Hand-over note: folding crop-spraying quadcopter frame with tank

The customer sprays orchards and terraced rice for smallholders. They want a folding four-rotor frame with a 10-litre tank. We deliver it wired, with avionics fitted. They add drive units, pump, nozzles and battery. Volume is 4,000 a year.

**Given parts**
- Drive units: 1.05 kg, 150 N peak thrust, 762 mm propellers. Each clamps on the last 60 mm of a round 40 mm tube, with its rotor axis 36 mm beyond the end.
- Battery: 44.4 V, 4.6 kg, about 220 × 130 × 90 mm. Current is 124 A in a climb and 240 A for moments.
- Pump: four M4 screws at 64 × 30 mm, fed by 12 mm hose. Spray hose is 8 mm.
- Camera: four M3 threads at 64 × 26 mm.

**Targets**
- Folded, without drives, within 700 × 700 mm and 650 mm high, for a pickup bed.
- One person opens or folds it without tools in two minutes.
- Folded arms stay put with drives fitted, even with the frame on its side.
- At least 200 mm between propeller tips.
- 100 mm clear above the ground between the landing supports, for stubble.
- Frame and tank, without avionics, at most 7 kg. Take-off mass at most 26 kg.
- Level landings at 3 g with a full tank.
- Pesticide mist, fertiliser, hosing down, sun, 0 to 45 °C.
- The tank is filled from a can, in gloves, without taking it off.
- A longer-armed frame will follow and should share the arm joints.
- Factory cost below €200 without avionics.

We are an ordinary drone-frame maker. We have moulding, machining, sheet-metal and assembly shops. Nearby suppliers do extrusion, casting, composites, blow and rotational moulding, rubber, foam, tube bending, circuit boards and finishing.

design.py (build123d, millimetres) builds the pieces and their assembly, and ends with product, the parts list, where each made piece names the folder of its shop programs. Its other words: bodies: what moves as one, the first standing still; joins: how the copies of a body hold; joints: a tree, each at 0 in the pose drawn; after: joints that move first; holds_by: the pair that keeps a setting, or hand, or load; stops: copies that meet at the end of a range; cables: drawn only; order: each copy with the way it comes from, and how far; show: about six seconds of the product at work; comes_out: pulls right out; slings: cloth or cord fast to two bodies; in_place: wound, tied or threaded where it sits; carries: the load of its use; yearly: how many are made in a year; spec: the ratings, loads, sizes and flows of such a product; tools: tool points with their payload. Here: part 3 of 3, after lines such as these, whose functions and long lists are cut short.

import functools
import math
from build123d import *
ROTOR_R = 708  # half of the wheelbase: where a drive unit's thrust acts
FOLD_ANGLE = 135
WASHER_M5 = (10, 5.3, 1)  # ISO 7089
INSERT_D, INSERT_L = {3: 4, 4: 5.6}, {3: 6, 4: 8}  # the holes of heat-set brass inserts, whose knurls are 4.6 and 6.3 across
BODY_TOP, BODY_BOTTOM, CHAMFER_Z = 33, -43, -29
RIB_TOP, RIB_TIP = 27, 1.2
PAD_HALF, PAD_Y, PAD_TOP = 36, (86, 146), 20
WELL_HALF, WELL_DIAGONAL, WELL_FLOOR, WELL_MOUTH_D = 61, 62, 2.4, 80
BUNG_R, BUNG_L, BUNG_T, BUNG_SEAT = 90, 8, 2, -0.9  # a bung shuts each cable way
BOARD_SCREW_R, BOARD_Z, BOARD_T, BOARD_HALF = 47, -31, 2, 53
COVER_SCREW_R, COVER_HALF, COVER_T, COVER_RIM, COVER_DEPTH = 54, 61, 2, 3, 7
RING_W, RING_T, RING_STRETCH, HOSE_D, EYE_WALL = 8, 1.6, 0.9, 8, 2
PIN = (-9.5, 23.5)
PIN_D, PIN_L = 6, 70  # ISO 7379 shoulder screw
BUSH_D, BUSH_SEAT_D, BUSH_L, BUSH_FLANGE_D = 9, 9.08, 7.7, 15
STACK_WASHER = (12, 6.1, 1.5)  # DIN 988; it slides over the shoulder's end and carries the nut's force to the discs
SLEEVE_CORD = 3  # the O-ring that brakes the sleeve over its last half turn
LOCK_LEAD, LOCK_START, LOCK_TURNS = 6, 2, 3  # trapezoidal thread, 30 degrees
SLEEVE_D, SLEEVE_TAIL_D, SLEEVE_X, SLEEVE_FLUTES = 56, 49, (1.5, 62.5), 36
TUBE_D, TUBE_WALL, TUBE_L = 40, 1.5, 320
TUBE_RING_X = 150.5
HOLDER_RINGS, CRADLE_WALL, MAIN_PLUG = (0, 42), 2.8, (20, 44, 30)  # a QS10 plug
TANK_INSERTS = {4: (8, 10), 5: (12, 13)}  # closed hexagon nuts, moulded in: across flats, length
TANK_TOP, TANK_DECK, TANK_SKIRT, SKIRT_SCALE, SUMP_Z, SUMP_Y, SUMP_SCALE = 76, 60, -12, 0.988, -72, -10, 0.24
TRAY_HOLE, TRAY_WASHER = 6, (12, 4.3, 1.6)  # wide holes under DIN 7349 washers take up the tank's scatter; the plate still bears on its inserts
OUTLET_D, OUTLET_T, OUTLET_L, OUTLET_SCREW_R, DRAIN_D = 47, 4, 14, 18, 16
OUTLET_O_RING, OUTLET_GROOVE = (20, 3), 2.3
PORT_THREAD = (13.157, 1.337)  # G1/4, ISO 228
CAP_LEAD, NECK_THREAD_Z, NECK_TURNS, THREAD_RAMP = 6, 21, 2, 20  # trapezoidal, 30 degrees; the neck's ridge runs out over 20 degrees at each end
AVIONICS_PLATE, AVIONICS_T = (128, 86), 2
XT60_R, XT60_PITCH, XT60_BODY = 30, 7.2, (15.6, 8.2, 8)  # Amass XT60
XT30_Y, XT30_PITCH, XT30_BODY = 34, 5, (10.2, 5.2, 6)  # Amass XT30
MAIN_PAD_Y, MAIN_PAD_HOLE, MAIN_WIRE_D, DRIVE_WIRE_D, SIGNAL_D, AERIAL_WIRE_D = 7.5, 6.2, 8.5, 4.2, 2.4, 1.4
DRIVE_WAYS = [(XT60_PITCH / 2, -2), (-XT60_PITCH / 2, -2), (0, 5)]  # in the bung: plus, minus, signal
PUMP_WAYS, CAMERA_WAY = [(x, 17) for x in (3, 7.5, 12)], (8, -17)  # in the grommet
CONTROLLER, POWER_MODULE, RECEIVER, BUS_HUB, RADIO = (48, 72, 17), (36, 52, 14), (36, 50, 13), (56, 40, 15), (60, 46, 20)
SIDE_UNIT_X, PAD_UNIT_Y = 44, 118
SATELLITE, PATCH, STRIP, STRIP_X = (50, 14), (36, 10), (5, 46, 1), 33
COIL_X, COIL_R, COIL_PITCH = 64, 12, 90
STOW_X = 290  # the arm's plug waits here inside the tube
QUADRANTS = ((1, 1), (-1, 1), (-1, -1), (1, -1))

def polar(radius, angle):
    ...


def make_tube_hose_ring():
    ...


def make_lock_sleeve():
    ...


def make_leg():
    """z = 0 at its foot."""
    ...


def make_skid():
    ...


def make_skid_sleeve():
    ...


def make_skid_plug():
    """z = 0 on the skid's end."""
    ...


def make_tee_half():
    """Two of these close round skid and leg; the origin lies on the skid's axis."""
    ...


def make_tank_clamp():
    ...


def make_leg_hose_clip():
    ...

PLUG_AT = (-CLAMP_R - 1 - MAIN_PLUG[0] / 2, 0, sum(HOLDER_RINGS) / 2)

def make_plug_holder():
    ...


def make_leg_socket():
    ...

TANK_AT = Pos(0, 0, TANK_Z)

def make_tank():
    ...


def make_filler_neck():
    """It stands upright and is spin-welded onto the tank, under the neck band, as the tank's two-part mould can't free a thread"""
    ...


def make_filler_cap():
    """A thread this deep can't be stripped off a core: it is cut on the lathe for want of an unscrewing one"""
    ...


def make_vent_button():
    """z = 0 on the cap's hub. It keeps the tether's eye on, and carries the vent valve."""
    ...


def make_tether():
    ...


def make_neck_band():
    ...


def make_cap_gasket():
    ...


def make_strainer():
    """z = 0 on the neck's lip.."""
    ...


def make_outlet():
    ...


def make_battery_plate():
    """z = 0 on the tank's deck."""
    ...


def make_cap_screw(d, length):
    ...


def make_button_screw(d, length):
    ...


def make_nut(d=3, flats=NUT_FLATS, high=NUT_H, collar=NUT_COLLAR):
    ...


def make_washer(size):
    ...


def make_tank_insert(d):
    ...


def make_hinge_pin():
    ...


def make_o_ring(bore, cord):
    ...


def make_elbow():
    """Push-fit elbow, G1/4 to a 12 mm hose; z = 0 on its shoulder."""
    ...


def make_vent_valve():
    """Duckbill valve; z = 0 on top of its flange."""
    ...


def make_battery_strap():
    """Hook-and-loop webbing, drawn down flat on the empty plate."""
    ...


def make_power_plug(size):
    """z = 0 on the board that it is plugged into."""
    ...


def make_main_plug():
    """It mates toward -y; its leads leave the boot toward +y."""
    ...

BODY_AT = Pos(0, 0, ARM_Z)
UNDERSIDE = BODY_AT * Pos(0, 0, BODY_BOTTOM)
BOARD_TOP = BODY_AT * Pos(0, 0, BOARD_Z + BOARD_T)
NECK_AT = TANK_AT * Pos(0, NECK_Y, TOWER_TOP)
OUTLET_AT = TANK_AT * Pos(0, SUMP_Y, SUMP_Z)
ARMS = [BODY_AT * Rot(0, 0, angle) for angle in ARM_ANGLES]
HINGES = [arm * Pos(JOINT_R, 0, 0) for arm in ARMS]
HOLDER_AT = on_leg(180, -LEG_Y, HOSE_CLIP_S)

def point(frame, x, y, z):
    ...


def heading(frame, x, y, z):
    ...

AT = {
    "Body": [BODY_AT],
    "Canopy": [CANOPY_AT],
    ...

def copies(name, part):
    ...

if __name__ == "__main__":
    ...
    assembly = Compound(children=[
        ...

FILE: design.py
        *copies("Hinge pin", make_hinge_pin()),  # Hinge pin
        *copies("Stack washer", make_washer(STACK_WASHER)),  # Stack washer
        *copies("Pin washer", make_washer(WASHER_M5)),  # Pin washer
        *copies("Pin nut", make_nut(5, 8, 4.7, 1.5)),  # Pin nut
        *copies("Sleeve O-ring", make_o_ring(TUBE_D, SLEEVE_CORD)),  # Sleeve O-ring
        *copies("Lock sleeve", make_lock_sleeve()),  # Lock sleeve
        *copies("Tube hose ring", make_tube_hose_ring()),  # Tube hose ring
        *copies("Arm lead plug", make_power_plug(XT60_BODY)),  # Arm lead plug
        *copies("Leg socket", make_leg_socket()),  # Leg socket
        *copies("Flange screw", make_cap_screw(4, 12)),  # Flange screw
        *copies("Leg", make_leg()),  # Leg
        *copies("Clamp screw", make_cap_screw(3, 16)),  # Clamp screw
        *copies("Clamp nut", make_nut()),  # Clamp nut
        *copies("Leg cross screw", make_cap_screw(3, 30)),  # Leg cross screw
        *copies("Leg cross nut", make_nut()),  # Leg cross nut
        *copies("Plug holder", make_plug_holder()),  # Plug holder
        *copies("Main plug", make_main_plug()),  # Main plug
        *copies("Cradle screw", make_cap_screw(3, 16)),  # Cradle screw
        *copies("Cradle nut", make_nut()),  # Cradle nut
        *copies("Leg hose clip", make_leg_hose_clip()),  # Leg hose clip
        *copies("Hose clip screw", make_cap_screw(3, 16)),  # Hose clip screw
        *copies("Hose clip nut", make_nut()),  # Hose clip nut
        *copies("Tank clamp", make_tank_clamp()),  # Tank clamp
        *copies("Tank washer", make_washer(WASHER_M5)),  # Tank washer
        *copies("Tank screw", make_cap_screw(5, 55)),  # Tank screw
        *copies("Tee half", make_tee_half()),  # Tee half
        *copies("Tee screw", make_cap_screw(3, 16)),  # Tee screw
        *copies("Tee nut", make_nut()),  # Tee nut
        *copies("Skid screw", make_cap_screw(3, 30)),  # Skid screw
        *copies("Skid nut", make_nut()),  # Skid nut
        *copies("Skid", make_skid()),  # Skid
        *copies("Skid sleeve", make_skid_sleeve()),  # Skid sleeve
        *copies("Skid plug", make_skid_plug()),  # Skid plug
        *copies("Tank", make_tank()),  # Tank
        *copies("Tank insert", make_tank_insert(4)),  # Tank insert
        *copies("Tank mount insert", make_tank_insert(5)),  # Tank mount insert
        *copies("Battery plate", make_battery_plate()),  # Battery plate
        *copies("Battery plate washer", make_washer(TRAY_WASHER)),  # Battery plate washer
        *copies("Battery plate screw", make_button_screw(4, 10)),  # Battery plate screw
        *copies("Battery strap", make_battery_strap()),  # Battery strap
        *copies("Outlet", make_outlet()),  # Outlet
        *copies("Outlet O-ring", make_o_ring(*OUTLET_O_RING)),  # Outlet O-ring
        *copies("Outlet screw", make_cap_screw(4, 12)),  # Outlet screw
        *copies("Outlet elbow", make_elbow()),  # Outlet elbow
        *copies("Filler neck", make_filler_neck()),  # Filler neck
        *copies("Strainer", make_strainer()),  # Strainer
        *copies("Neck band", make_neck_band()),  # Neck band
        *copies("Band screw", make_cap_screw(3, 16)),  # Band screw
        *copies("Band nut", make_nut()),  # Band nut
        *copies("Filler cap", make_filler_cap()),  # Filler cap
        *copies("Cap gasket", make_cap_gasket()),  # Cap gasket
        *copies("Tether", make_tether()),  # Tether
        *copies("Vent button", make_vent_button()),  # Vent button
        *copies("Vent valve", make_vent_valve()),  # Vent valve
    ])


def names(piece):
    return [f"{piece}-{k}" for k in range(1, len(AT[piece]) + 1)]


def joined(piece, to, how):
    """Joins each copy of a piece to its share of the copies of another."""
    first, second = names(piece), names(to)
    return [[name, second[k * len(second) // len(first)], how] for k, name in enumerate(first)]


def put(piece, way=(0, 0, 1), travel=30, only=slice(None), **more):
    """Steps for the copies of a piece, which come from a way given in its own frame."""
    steps = {}
    for name, place in list(zip(names(piece), AT[piece]))[only]:
        steps.setdefault(tuple(round(v, 5) + 0 for v in heading(place, *way)), []).append(name)
    return [{"put": batch, "from": list(direction), "travel": travel, **more} for direction, batch in steps.items()]


def screwed_on(name, place, lead, screwed, free):
    axis = Vector(heading(place, 0, 0, 1))
    return {"put": [name], "path": [list(axis * screwed), list(axis * free)], "lead": lead, "at": list(place.position)}


def into_fork(name, place, hinge):
    """A bush comes in between the lugs and is pressed outward."""
    return {"put": [name], "path": [list(Vector(heading(place, *Z)) * 2 * BUSH_L), list(Vector(heading(hinge, *Y)) * 30)]}


def cable(d, colour, *stops):
    """stops: (body, frame, place in it, heading in it)."""
    return {"d": d, "finish": f"{colour} rubber", "through": [[body, point(frame, *at), heading(frame, *way)] for body, frame, at, way in stops]}


X, Y, Z, BACK_X, BACK_Y, BACK_Z = (1, 0, 0), (0, 1, 0), (0, 0, 1), (-1, 0, 0), (0, -1, 0), (0, 0, -1)
PLUG_TOP = BOARD_Z + BOARD_T + 3 * XT60_BODY[2]
PORT_Z = BODY_TOP + AVIONICS_T + 7


def along_arm(k, y, z):
    """From the well to the stowed plug. Folding draws 57 mm of lead; the wave in the inner arm and the coil in the tube give 75."""
    arm, hinge, outer = ARMS[k], HINGES[k], f"arm {k + 1}"
    wave = [("frame", arm, (r, y, z + 7 * (-1) ** n), X) for n, r in enumerate(range(126, 300, 34))]
    turns = [math.degrees(math.atan2(z, y)) + 90 * n for n in range(9)]
    coil = [(outer, hinge, (COIL_X + n * COIL_PITCH / 4, *polar(COIL_R, turn)), (COIL_PITCH / math.tau, *polar(COIL_R, turn + 90))) for n, turn in enumerate(turns)]
    return [*wave, ("frame", hinge, (-14, y + 3, z), X), (outer, hinge, (24, y + 3, z), X), *coil, (outer, hinge, (STOW_X, y, z / 2), X)]


def drive_leads(k):
    arm = ARMS[k]
    sx, sy = QUADRANTS[k]
    plus, minus, control = ([("frame", arm, (r, y, z), X) for r in (BUNG_R - 1, BUNG_R + BUNG_L)] for y, z in DRIVE_WAYS)
    power = [cable(DRIVE_WIRE_D, colour, ("frame", arm, (XT60_R, y, PLUG_TOP), Z), ("frame", arm, (XT60_R + 15, y, PLUG_TOP + 15), X), *bung, *along_arm(k, y, 0))
             for y, colour, bung in ((XT60_PITCH / 2, "red", plus), (-XT60_PITCH / 2, "black", minus))]
    end = CONTROLLER[1] / 2 + 4
    signal = cable(SIGNAL_D, "white", ("frame", BODY_AT, (sx * 14, sy * end, PORT_Z), (0, sy, 0)), ("frame", BODY_AT, (sx * 15, sy * (end + 9), PORT_Z - 10), BACK_Z),
                   ("frame", BODY_AT, (sx * 27, sy * (end + 3), 16), (sx, -0.1 * sy, -0.3)), ("frame", arm, (72, 0, 8), (1, 0, -0.2)), *control, *along_arm(k, 0, 4))
    return [*power, signal]


def main_lead(side, colour):
    y, boot = side * MAIN_PAD_Y, MAIN_PLUG[2] / 2 + 14
    return cable(MAIN_WIRE_D, colour, ("frame", BODY_AT, (0, y, BOARD_Z), BACK_Z), ("frame", UNDERSIDE, (0, y, -COVER_DEPTH - 2), BACK_Z), ("frame", UNDERSIDE, (-28, y, -37), BACK_X),
                 ("frame", HOLDER_AT, (PLUG_AT[0] - 6, boot + 38 - y, PLUG_AT[2] + 40 + y), (0.3, 0, -1)), ("frame", AT["Main plug"][0], (0, boot, 1.5 * y), BACK_Y))


def out_of_well(x, way, plug, pin):
    """Round the board's edge, along the well's floor, through the grommet and on to a pin of a plug."""
    side, floor = math.copysign(1, way[1]), BODY_BOTTOM + WELL_FLOOR + 2.6
    return [("frame", BODY_AT, (x, side * (BOARD_HALF + 4), BOARD_Z + BOARD_T), BACK_Z), ("frame", BODY_AT, (x, side * (BOARD_HALF - 5), floor), (0, -side, 0)),
            ("frame", BODY_AT, (way[0], way[1] + side * 8, floor), (0, -side, 0)), ("frame", UNDERSIDE, (*way, 4 - COVER_DEPTH), BACK_Z), ("frame", UNDERSIDE, (*way, -COVER_DEPTH - 2), BACK_Z),
            ("frame", UNDERSIDE, (way[0], way[1] + side * 14, -COVER_DEPTH - 16), (0, side, 0)), ("frame", AT[plug][0], (*pin, 0), Z)]


def from_controller(x, side):
    end = CONTROLLER[1] / 2 + 4
    return [("frame", BODY_AT, (x, side * end, PORT_Z - 1), (0, side, 0)), ("frame", BODY_AT, (x, side * (BOARD_HALF + 2), PORT_Z - 16), BACK_Z)]


def pump_leads():
    top = 3 * XT30_BODY[2]
    power = [cable(SIGNAL_D, colour, ("frame", BOARD_TOP, (pin, XT30_Y, top), Z), ("frame", BOARD_TOP, ((pin + x) / 2, XT30_Y + 11, top + 12), (x - pin, 22, 0)), *out_of_well(x, way, "Pump lead plug", (way[0] / 2 - 3.8, 1)))
             for pin, x, way, colour in zip((-XT30_PITCH / 2, XT30_PITCH / 2), (6.5, 9.5), PUMP_WAYS, ("black", "red"))]
    return [*power, cable(SIGNAL_D, "white", *from_controller(10.5, 1), *out_of_well(12.5, PUMP_WAYS[2], "Pump lead plug", (1.5, -1)))]


def camera_lead():
    return cable(SIGNAL_D, "grey", *from_controller(CAMERA_WAY[0], -1), *out_of_well(CAMERA_WAY[0], CAMERA_WAY, "Camera lead plug", (0, 0)))


def aerial_leads():
    radio, hub = AT["Radio module"][0], AT["Bus hub"][0]
    x, z, (near, far) = RADIO[0] / 2 + 9, RADIO[2] - 7, AT["Strip aerial"]
    return [
        cable(AERIAL_WIRE_D, "black", ("frame", radio, (x, -12, z), X), ("frame", radio, (x + 8, -6, z + 6), (0, 1, 1)), ("frame", radio, (x, 0, RADIO[2] + 4), BACK_X), ("frame", AT["Patch aerial"][0], (PATCH[0] / 2, 0, 4), BACK_X)),
        cable(AERIAL_WIRE_D, "black", ("frame", radio, (x, 12, z), X), ("frame", radio, (x + 6, 17, z), Y), ("frame", radio, (x + 1, 22, z - 1), (-1, 0, -0.3)), ("frame", near, (0, 21, STRIP[2]), BACK_Z)),
        cable(AERIAL_WIRE_D, "grey", ("frame", BODY_AT, (SIDE_UNIT_X, -RECEIVER[1] / 2 - 4, PORT_Z), BACK_Y), ("frame", BODY_AT, (STRIP_X, -PAD_Y[0], RIB_TOP + 7), BACK_Y), ("frame", far, (0, 21, STRIP[2]), BACK_Z)),
        cable(SIGNAL_D, "black", ("frame", AT["Satellite receiver"][0], (0, -SATELLITE[0] / 2, 7), BACK_Y), ("frame", hub, (7, -BUS_HUB[1] / 2 - 14, 15), (1, 0, -1)), ("frame", hub, (14, -BUS_HUB[1] / 2 - 4, 8), Y)),
    ]


def patch_lead(x0, x1, side, long):
    """A loop from the end of a side unit to the same end of the controller."""
    end = CONTROLLER[1] / 2 + 4
    return cable(SIGNAL_D, "yellow", ("frame", BODY_AT, (x0, side * (long / 2 + 4), PORT_Z), (0, side, 0)),
                 ("frame", BODY_AT, ((x0 + x1) / 2, side * (end + 17), PORT_Z + 3), (x1 - x0, 0, 0)), ("frame", BODY_AT, (x1, side * end, PORT_Z + 1), (0, -side, 0)))


def bus_lead(side, long):
    return cable(3, "black", ("frame", BODY_AT, (0, side * (CONTROLLER[1] / 2 + 4), PORT_Z), (0, side, 0)),
                 ("frame", BODY_AT, (0, side * (PAD_UNIT_Y - long / 2 - 4), PAD_TOP + 9.5), (0, side, 0)))


def power_module_lead(side, colour):
    x = side * XT30_PITCH / 2
    return cable(2.4, colour, ("frame", BOARD_TOP, (x, -XT30_Y, 3 * XT30_BODY[2]), Z), ("frame", BODY_AT, (x - 6, -54, 32), Z), ("frame", BODY_AT, (x - 21, -60 + x, 52 + x), BACK_X),
                 ("frame", BODY_AT, (x - SIDE_UNIT_X - 3, -POWER_MODULE[1] / 2 - 4, PORT_Z), Y))


def made(material, finish, **more):
    return {"material": material, "finish": finish, **more}


def stainless(size):
    return {"bought": size, "material": "stainless steel 304", "finish": "stainless steel"}


def tapped(d, pitch, depth):
    return [{"male": False, "d": d, "pitch": pitch, "from": [0, 0, 0], "to": [0, 0, -depth]}]


def unit(name, grams, finish="black plastic", **more):
    return {"bought": name, "grams": grams, "finish": finish, **more}


NYLON = made("PA6-GF30", "#3a3a3c plastic")
RUBBER = made("rubber EPDM", "#333335 rubber")
SPONGE = made("foam", "black rubber")  # closed cell: EPDM under the body, polyethylene in the cap
BLACK_TUBE = made("aluminium 6061-T6", "#2c2c2e anodised aluminium")

MADE = {
    "Body": NYLON, "Canopy": made("ASA", "#f51414 plastic"), "Bottom cover": NYLON, "Cover gasket": SPONGE, "Arm bung": RUBBER, "Camera mount": NYLON,
    "Controller plate": made("aluminium 5052-H32", "#2c2c2e anodised aluminium"), "Distribution board": made("FR4", "black plastic"),
    "Inner arm": made("aluminium 6063-T6", "#4c4c50 anodised aluminium"), "Root collar": RUBBER, "Arm hose ring": made("TPU", "#3a3a3c plastic"), "Tube hose ring": made("TPU", "#3a3a3c plastic"),
    "Inner hinge half": NYLON, "Outer hinge half": NYLON, "Lock sleeve": NYLON, "Hinge bush": made("brass C360", "brass"), "Port plug": RUBBER, "Parking clip": made("PA6", "#444446 plastic"),
    "Leg socket": NYLON, "Leg": BLACK_TUBE, "Skid": BLACK_TUBE, "Tee half": NYLON, "Tank clamp": NYLON, "Leg hose clip": made("PA6", "#3a3a3c plastic"), "Plug holder": NYLON,
    "Skid sleeve": made("foam", "#242424 rubber"), "Skid plug": RUBBER,
    **dict.fromkeys(("Tank", "Filler neck"), made("HDPE", "#f0f0ee plastic")),  # a grade that is stabilised against sunlight
    "Battery plate": made("aluminium 5052-H32", "#2c2c2e anodised aluminium"), "Strainer": made("PP", "white plastic"),
    "Outlet": made("PP", "#2c2c2e plastic", threads=[{"male": False, "d": PORT_THREAD[0], "pitch": PORT_THREAD[1], "from": [0, 0, -OUTLET_L], "to": [0, 0, 0]}]),
    "Filler cap": made("PP", "#404042 plastic"), "Vent button": made("PP", "#404042 plastic"), "Neck band": made("PP", "#3a3a3c plastic"), "Tether": made("TPU", "#404042 plastic"), "Cap gasket": SPONGE,
}
BOUGHT = {
    **dict.fromkeys(("Body insert M3", "Clip insert"), {"bought": "INSERT M3x6"}),
    "Body insert M4": unit("heat-set insert M4 x 8, knurl 6.3, for a 5.6 hole", 1.1, "brass", material="brass", threads=tapped(4, 0.7, INSERT_L[4])),
    "Tank insert": stainless("closed hexagon insert for rotational moulding M4 x 10, 8 across flats") | {"grams": 3.3, "threads": tapped(4, 0.7, TANK_INSERTS[4][1] - 1.2)},
    "Tank mount insert": stainless("closed hexagon insert for rotational moulding M5 x 13, 12 across flats") | {"grams": 11, "threads": tapped(5, 0.8, TANK_INSERTS[5][1] - 1.2)},
    "Canopy seal": unit("self-adhesive EPDM sponge strip 3 x 2.5, 1.07 m off the roll", 1.5, "black rubber", material="foam"),
    # Screws that go into inserts or tapped holes have a dry locking patch, which their sizes' names leave out
    **dict.fromkeys(("Canopy screw", "Cover screw", "Board screw", "Plate screw"), stainless("ISO7380 M3x8")),
    **dict.fromkeys(("Arm screw", "Hinge screw", "Battery plate screw"), stainless("ISO7380 M4x10")),
    **dict.fromkeys(("Flange screw", "Outlet screw"), stainless("ISO4762 M4x12")),
    "Clip screw": stainless("ISO4762 M3x12"),
    **dict.fromkeys(("Clamp screw", "Tee screw", "Band screw", "Hose clip screw", "Cradle screw"), stainless("ISO4762 M3x16")),
    **dict.fromkeys(("Leg cross screw", "Skid screw"), stainless("ISO4762 M3x30")),
    **dict.fromkeys(("Clamp nut", "Tee nut", "Leg cross nut", "Skid nut", "Hose clip nut", "Band nut", "Cradle nut"), stainless("ISO10511 M3")),
    "Tank screw": stainless("ISO4762 M5x55"),
    "Hinge pin": stainless("shoulder screw ISO 7379 6 x 70, M5") | {"grams": 19, "threads": [{"male": True, "d": 5, "pitch": 0.8, "from": [0, 0, -PIN_L], "to": [0, 0, -PIN_L - 9.5]}]},
    "Battery plate washer": stainless("thick washer DIN 7349 4.3 x 12 x 1.6") | {"grams": 1.3},
    **dict.fromkeys(("Pin washer", "Tank washer"), stainless("ISO7089 M5")),
    "Pin nut": stainless("ISO7040 M5"),
    "Thrust washer": stainless("shim washer DIN 988 6 x 12 x 1") | {"grams": 0.7},
    "Stack washer": stainless("shim washer DIN 988 6 x 12 x 1.5") | {"grams": 1},
    "Tube rivet": stainless("blind rivet ISO 15983 4 x 8") | {"grams": 0.9, "set": True},
    "Sleeve O-ring": {"bought": "ORING 40x3", "material": "rubber EPDM"},
    "Disc spring": unit("stack of 6 disc spring washers DIN 2093 A 12.5 x 6.2 x 0.7, nested in threes, free height 4.8, 1875 N at 4.35", 3, "stainless steel", material="stainless spring steel 301"),
    "Outer tube": unit("3K twill carbon fibre tube 40 x 37 x 320", 90, "#303032 plastic", material="carbon fibre"),
    "Grommet": unit("split rubber grommet for a 50 mm hole, pierced for two 8.5 mm and four 2.4 mm leads", 15, "black rubber", material="rubber"),
    "Battery strap": unit("hook-and-loop battery strap 25 x 600", 14, "black fabric", material="fabric"),
    "Outlet O-ring": {"bought": "ORING 20x3", "material": "rubber FKM"},
    "Outlet elbow": unit("swivel push-fit elbow G1/4 with O-ring, to 12 mm hose", 22, material="acetal (POM)", threads=[{"male": True, "d": PORT_THREAD[0], "pitch": PORT_THREAD[1], "from": [0, 0, 0], "to": [0, 0, 8]}]),
    "Vent valve": unit("duckbill valve 8 mm", 0.3, "red rubber", material="silicone"),
    "Main plug": unit("QS10 anti-spark plug 180 A, 300 A peak", 45, "#f0a010 plastic"),
    "Drive socket": unit("Amass XT60 board socket 60 A", 4, "#f0a010 plastic"),
    "Drive plug": unit("Amass XT60H plug 60 A", 4, "#f0a010 plastic"),
    "Arm lead plug": unit("Amass XT60I plug with signal pin 60 A", 4, "#f0a010 plastic"),
    "Small socket": unit("Amass XT30 board socket 15 A", 1, "#f0a010 plastic"),
    **dict.fromkeys(("Pump plug", "Power module plug"), unit("Amass XT30 plug 15 A", 1, "#f0a010 plastic")),
    "Pump lead plug": unit("sealed plug, 3 poles, 60 V 5 A, IP67", 4),
    "Camera lead plug": unit("sealed plug, 4 poles, 5 V 1 A, IP67", 4),
    "Flight controller": unit("flight controller K++ 5 V 5 W with three inertial units and two barometers", 87),
    "Power module": unit("power module 12S to 5 V 4 A, fused", 41),
    "Receiver": unit("radio control receiver 2.4 GHz 5 V", 20, "dark grey plastic"),
    "Bus hub": unit("CAN bus hub 5 V", 35),
    "Radio module": unit("RTK positioning radio module 5 V", 70, "#1c2030 plastic"),
    "Satellite receiver": unit("GNSS receiver with compass, CAN, 5 V", 30),
    "Patch aerial": unit("active GNSS patch aerial L1 and L2", 15),
    "Strip aerial": unit("self-adhesive strip aerial 2.4 GHz", 1),
}
LOCK_OFF = (TUBE_RING_X - RING_W / 2 - SLEEVE_X[1]) / LOCK_LEAD * 360
FOUR = (1, 2, 3, 4)
THRUST = 150

product = {
    "name": "Folding quadcopter frame with 10 litre spray tank",
    "yearly": 4000,
    "pieces": {name: {"folder": name.lower().replace(" ", "_"), **spec} for name, spec in MADE.items()} | BOUGHT,
    "bodies": {
        "frame": ["Body-1"],
        **{f"arm {k}": [f"{piece}-{k}" for piece in ("Outer hinge half", "Outer tube", "Sleeve O-ring", "Tube hose ring", "Arm lead plug")] + names("Tube rivet")[2 * k - 2:2 * k] for k in FOUR},
        **{f"sleeve {k}": [f"Lock sleeve-{k}"] for k in FOUR},
        "cap": ["Filler cap-1", "Cap gasket-1", "Vent button-1", "Vent valve-1"],
    },
    "joins": [
        *[join for piece, to in (
            ("Body insert M3", "Body"), ("Body insert M4", "Body"), ("Arm bung", "Body"), ("Clip insert", "Inner hinge half"), ("Hinge bush", "Inner hinge half"), ("Port plug", "Inner hinge half"),
            ("Root collar", "Inner arm"), ("Arm hose ring", "Inner arm"), ("Tube hose ring", "Outer tube"), ("Skid sleeve", "Skid"), ("Skid plug", "Skid"), ("Grommet", "Bottom cover"),
            ("Drive plug", "Drive socket"), ("Cap gasket", "Filler cap"), ("Vent valve", "Vent button")) for join in joined(piece, to, "press")],
        ["Pump plug-1", "Small socket-1", "press"], ["Power module plug-1", "Small socket-2", "press"],
        *joined("Tank insert", "Tank", "press"), *joined("Tank mount insert", "Tank", "press"),
        *joined("Drive socket", "Distribution board", "solder"), *joined("Small socket", "Distribution board", "solder"),
        *joined("Outer tube", "Outer hinge half", "glue"), *joined("Tube rivet", "Outer hinge half", "stake"),
        *joined("Canopy seal", "Canopy", "glue"), *joined("Cover gasket", "Bottom cover", "glue"),
        # The avionics stick on self-adhesive foam pads
        *[[f"{piece}-1", to, "glue"] for piece, to in (("Flight controller", "Controller plate-1"), ("Power module", "Controller plate-1"), ("Receiver", "Controller plate-1"), ("Bus hub", "Body-1"), ("Radio module", "Body-1"),
                                                        ("Satellite receiver", "Bus hub-1"), ("Patch aerial", "Radio module-1"))],
        *joined("Strip aerial", "Body", "glue"),
        *joined("Leg socket", "Leg", "clamp"), *joined("Tank clamp", "Leg", "clamp"), *joined("Tee half", "Leg", "clamp"), *joined("Neck band", "Filler neck", "clamp"),
        ["Leg hose clip-1", "Leg-2", "clamp"], ["Leg hose clip-2", "Leg-3", "clamp"], ["Plug holder-1", "Leg-4", "clamp"], ["Plug holder-1", "Main plug-1", "clamp"],
        *joined("Vent button", "Filler cap", "weld"), *joined("Filler neck", "Tank", "weld"), *joined("Strainer", "Filler neck", "rests"),
        *joined("Battery strap", "Battery plate", "tie"),  # threaded through its slots and shut by hook and loop
    ],
    "joints": [
        *[{"name": f"fold {k}", "type": "hinge", "on": "frame", "moves": f"arm {k}", "at": point(hinge, *PIN, 0), "axis": Z, "range": [0, FOLD_ANGLE], "after": {f"lock {k}": LOCK_OFF},
           "holds_by": [f"Hinge bush-{2 * k - 1}", f"Outer hinge half-{k}"]} for k, hinge in zip(FOUR, HINGES)],
        *[{"name": f"lock {k}", "type": "screw", "on": f"arm {k}", "moves": f"sleeve {k}", "at": point(hinge, 0, 0, 0), "axis": heading(hinge, *X), "pitch": LOCK_LEAD, "range": [0, LOCK_OFF],
           "holds_by": [f"Sleeve O-ring-{k}", f"Lock sleeve-{k}"]} for k, hinge in zip(FOUR, HINGES)],
        {"name": "cap", "type": "screw", "on": "frame", "moves": "cap", "at": point(NECK_AT, 0, 0, 0), "axis": Z, "pitch": CAP_LEAD, "range": [0, 1080], "comes_out": True},
    ],
    "stops": [
        *[{"joint": f"fold {k}", "at": angle, "between": [f"Outer hinge half-{k}", f"Inner hinge half-{k}"]} for k in FOUR for angle in (0, FOLD_ANGLE)],
        *[{"joint": f"lock {k}", "at": angle, "between": [f"Lock sleeve-{k}", f"{stop}-{k}"]} for k in FOUR for angle, stop in ((0, "Outer hinge half"), (LOCK_OFF, "Tube hose ring"))],
    ],
    "slings": [["Tether-1", "frame", "cap"]],
    # One rail: 44.4 V from the 12-cell battery, 76 A in hover, 124 A in a climb and 240 A for moments, through the main plug (180 A, 300 A peak) and two 6 AWG leads to the distribution board.
    # Each arm: an XT60 and two 12 AWG wires (18 A in hover, 30 A in a climb, 60 A for moments) to the plug that its drive unit takes, and a signal lead from outputs M1 to M4 of the controller.
    # XT30 to the tail: the pump (3 A), with a signal lead from output P1, through the grommet to the sealed plug that the pump takes.
    # XT30 to the nose: the power module, whose 5 V (4 A) feeds controller, receiver, bus hub, satellite receiver, radio module and the camera's sealed plug.
    # Signal, bus and patch leads have three or four cores: plus, ground and data. Aerial leads are coaxial.
    # Both XT30 have a 5 A fuse that breaks 1500 A. The drives have none, as on all such aircraft; battery and drive units bring their own protection.
    # Stopping is by radio, by failsafe, or by pulling the main plug.
    "cables": [
        main_lead(1, "red"), main_lead(-1, "black"), *[lead for k in range(4) for lead in drive_leads(k)], power_module_lead(1, "red"), power_module_lead(-1, "black"),
        patch_lead(-SIDE_UNIT_X, -7, 1, POWER_MODULE[1]), patch_lead(SIDE_UNIT_X, 7, 1, RECEIVER[1]), bus_lead(1, RADIO[1]), bus_lead(-1, BUS_HUB[1]), *pump_leads(), camera_lead(), *aerial_leads(),
    ],
    "order": [
        {"put": ["Body-1"]}, *put("Body insert M3"), *put("Body insert M4"),
        {"group": "board", "steps": [{"put": ["Distribution board-1"]}, *put("Drive socket"), *put("Small socket")]}, {"put": ["@board"], "from": Z, "travel": 100}, *put("Board screw", travel=90),
        *put("Arm bung", X, 100), *put("Inner arm", X, 90), *put("Arm screw"), *put("Root collar", X, 170), *put("Arm hose ring", X, 110),
        *put("Inner hinge half", X, 70), *[into_fork(name, place, HINGES[k // 2]) for k, (name, place) in enumerate(zip(names("Hinge bush"), AT["Hinge bush"]))],
        *put("Clip insert"), *put("Hinge screw"), *put("Port plug"), *put("Parking clip", BACK_Y), *put("Clip screw", travel=50),
        *put("Outer hinge half", X, 70), *put("Thrust washer"), *put("Hinge pin", travel=90), *put("Disc spring"), *put("Stack washer"), *put("Pin washer"), *put("Pin nut"),
        *put("Outer tube", travel=70), *put("Tube rivet"), *put("Sleeve O-ring", travel=290),
        *[screwed_on(name, place, LOCK_LEAD, 24, 320) for name, place in zip(names("Lock sleeve"), AT["Lock sleeve"])], *put("Tube hose ring", X, 200),
        *put("Arm lead plug", BACK_Z, 60), *put("Drive plug", travel=90), *put("Pump plug", travel=90), *put("Power module plug", travel=90),
        {"group": "cover", "steps": [{"put": ["Bottom cover-1"]}, *put("Cover gasket"), *put("Grommet", BACK_Z)]}, {"put": ["@cover"], "from": BACK_Z, "travel": 30}, *put("Camera mount", BACK_Z, 70), *put("Cover screw"),
        *put("Pump lead plug"), *put("Camera lead plug", BACK_Y),
        *put("Leg socket", BACK_Z), *put("Flange screw", travel=20), *put("Leg", BACK_Z, 50), *put("Leg cross screw", travel=40), *put("Leg cross nut", travel=10),
        *put("Plug holder", BACK_Z, 380), *put("Leg hose clip", BACK_Z, 350, slice(1)), *put("Leg hose clip", Z, 350, slice(1, 2)), *put("Tank clamp", BACK_Z, 300),
        *put("Clamp nut", travel=10), *put("Clamp screw"), *put("Hose clip screw"), *put("Hose clip nut", travel=10), *put("Main plug", Y, 40), *put("Cradle screw"), *put("Cradle nut", travel=10),
        {"group": "cap", "steps": [{"put": ["Filler cap-1"]}, *put("Cap gasket", BACK_Z, 40)]},
        {"group": "vent", "steps": [{"put": ["Vent button-1"]}, *put("Vent valve", BACK_Z)]},
        {"group": "tray", "steps": [{"put": ["Battery plate-1"]}, {"put": names("Battery strap"), "in_place": "threaded"}]},
        {"group": "tank", "steps": [
            {"put": ["Tank-1"]}, *put("Tank insert"), *put("Tank mount insert"), *put("Filler neck"), *put("Outlet O-ring", BACK_Z), *put("Outlet", BACK_Z), *put("Outlet screw"), *put("Outlet elbow", BACK_Z),
            {"put": ["@tray"], "from": Z, "travel": 50}, *put("Battery plate washer"), *put("Battery plate screw"), *put("Neck band", travel=50), *put("Strainer", travel=70),
            screwed_on("@cap", NECK_AT, CAP_LEAD, 18, 30), *put("Tether", travel=60), {"put": ["@vent"], "from": Z, "travel": 20}, *put("Band screw"), *put("Band nut", travel=10)]},
        {"put": ["@tank"], "from": BACK_Z, "travel": 370}, *put("Tank washer"), *put("Tank screw", travel=60),
        *put("Tee half", X, 30, slice(1, None, 2)), *put("Skid", X, 40), *put("Tee half", X, 30, slice(0, None, 2)),
        *put("Tee nut", travel=10), *put("Tee screw"), *put("Skid screw", travel=40), *put("Skid nut", travel=10), *put("Skid sleeve", travel=180), *put("Skid plug"),
        *put("Controller plate"), *put("Plate screw"), *[step for piece in ("Flight controller", "Power module", "Receiver", "Strip aerial", "Bus hub", "Radio module", "Satellite receiver", "Patch aerial") for step in put(piece, travel=40)],
        {"group": "canopy", "steps": [{"put": ["Canopy-1"]}, *put("Canopy seal", BACK_Z)]}, {"put": ["@canopy"], "from": Z, "travel": 50}, *put("Canopy screw"),
    ],
    "show": [
        {"move": {"cap": 1080}, "seconds": 0.8},
        {"move": {"cap": 0}, "seconds": 0.6},
        {"move": {f"lock {k}": LOCK_OFF for k in FOUR}, "seconds": 1},
        {"move": {f"fold {k}": FOLD_ANGLE for k in FOUR}, "seconds": 1.6},
        {"move": {f"fold {k}": 0 for k in FOUR}, "seconds": 1.4},
        {"move": {f"lock {k}": 0 for k in FOUR}, "seconds": 0.8},
    ],
    "tools": [{"on": "Tank-1", "at": point(TANK_AT, 0, 0, TANK_DECK), "payload_kg": 10}],
    "carries": [{"on": ["Tank-1"], "newtons": 100}, {"on": ["Battery plate-1"], "newtons": 45}],
    "spec": {
        "size": [979, 979, 567], "grams": 6110, "volts": 44.4, "use": "drone, outdoor",
        "loads": [{"on": f"Outer tube-{k}", "newtons": THRUST, "way": Z, "at": point(arm, ROTOR_R, 0, 0)} for k, arm in zip(FOUR, ARMS)],
        "mates": [["Outlet-1", "G1/4"]],
        "flows": [{"of": "water", "bar": 0.02, "in": point(NECK_AT, 0, 0, 20), "out": point(OUTLET_AT, 0, 20, -OUTLET_L - 17), "bore": 7}],
    },
}
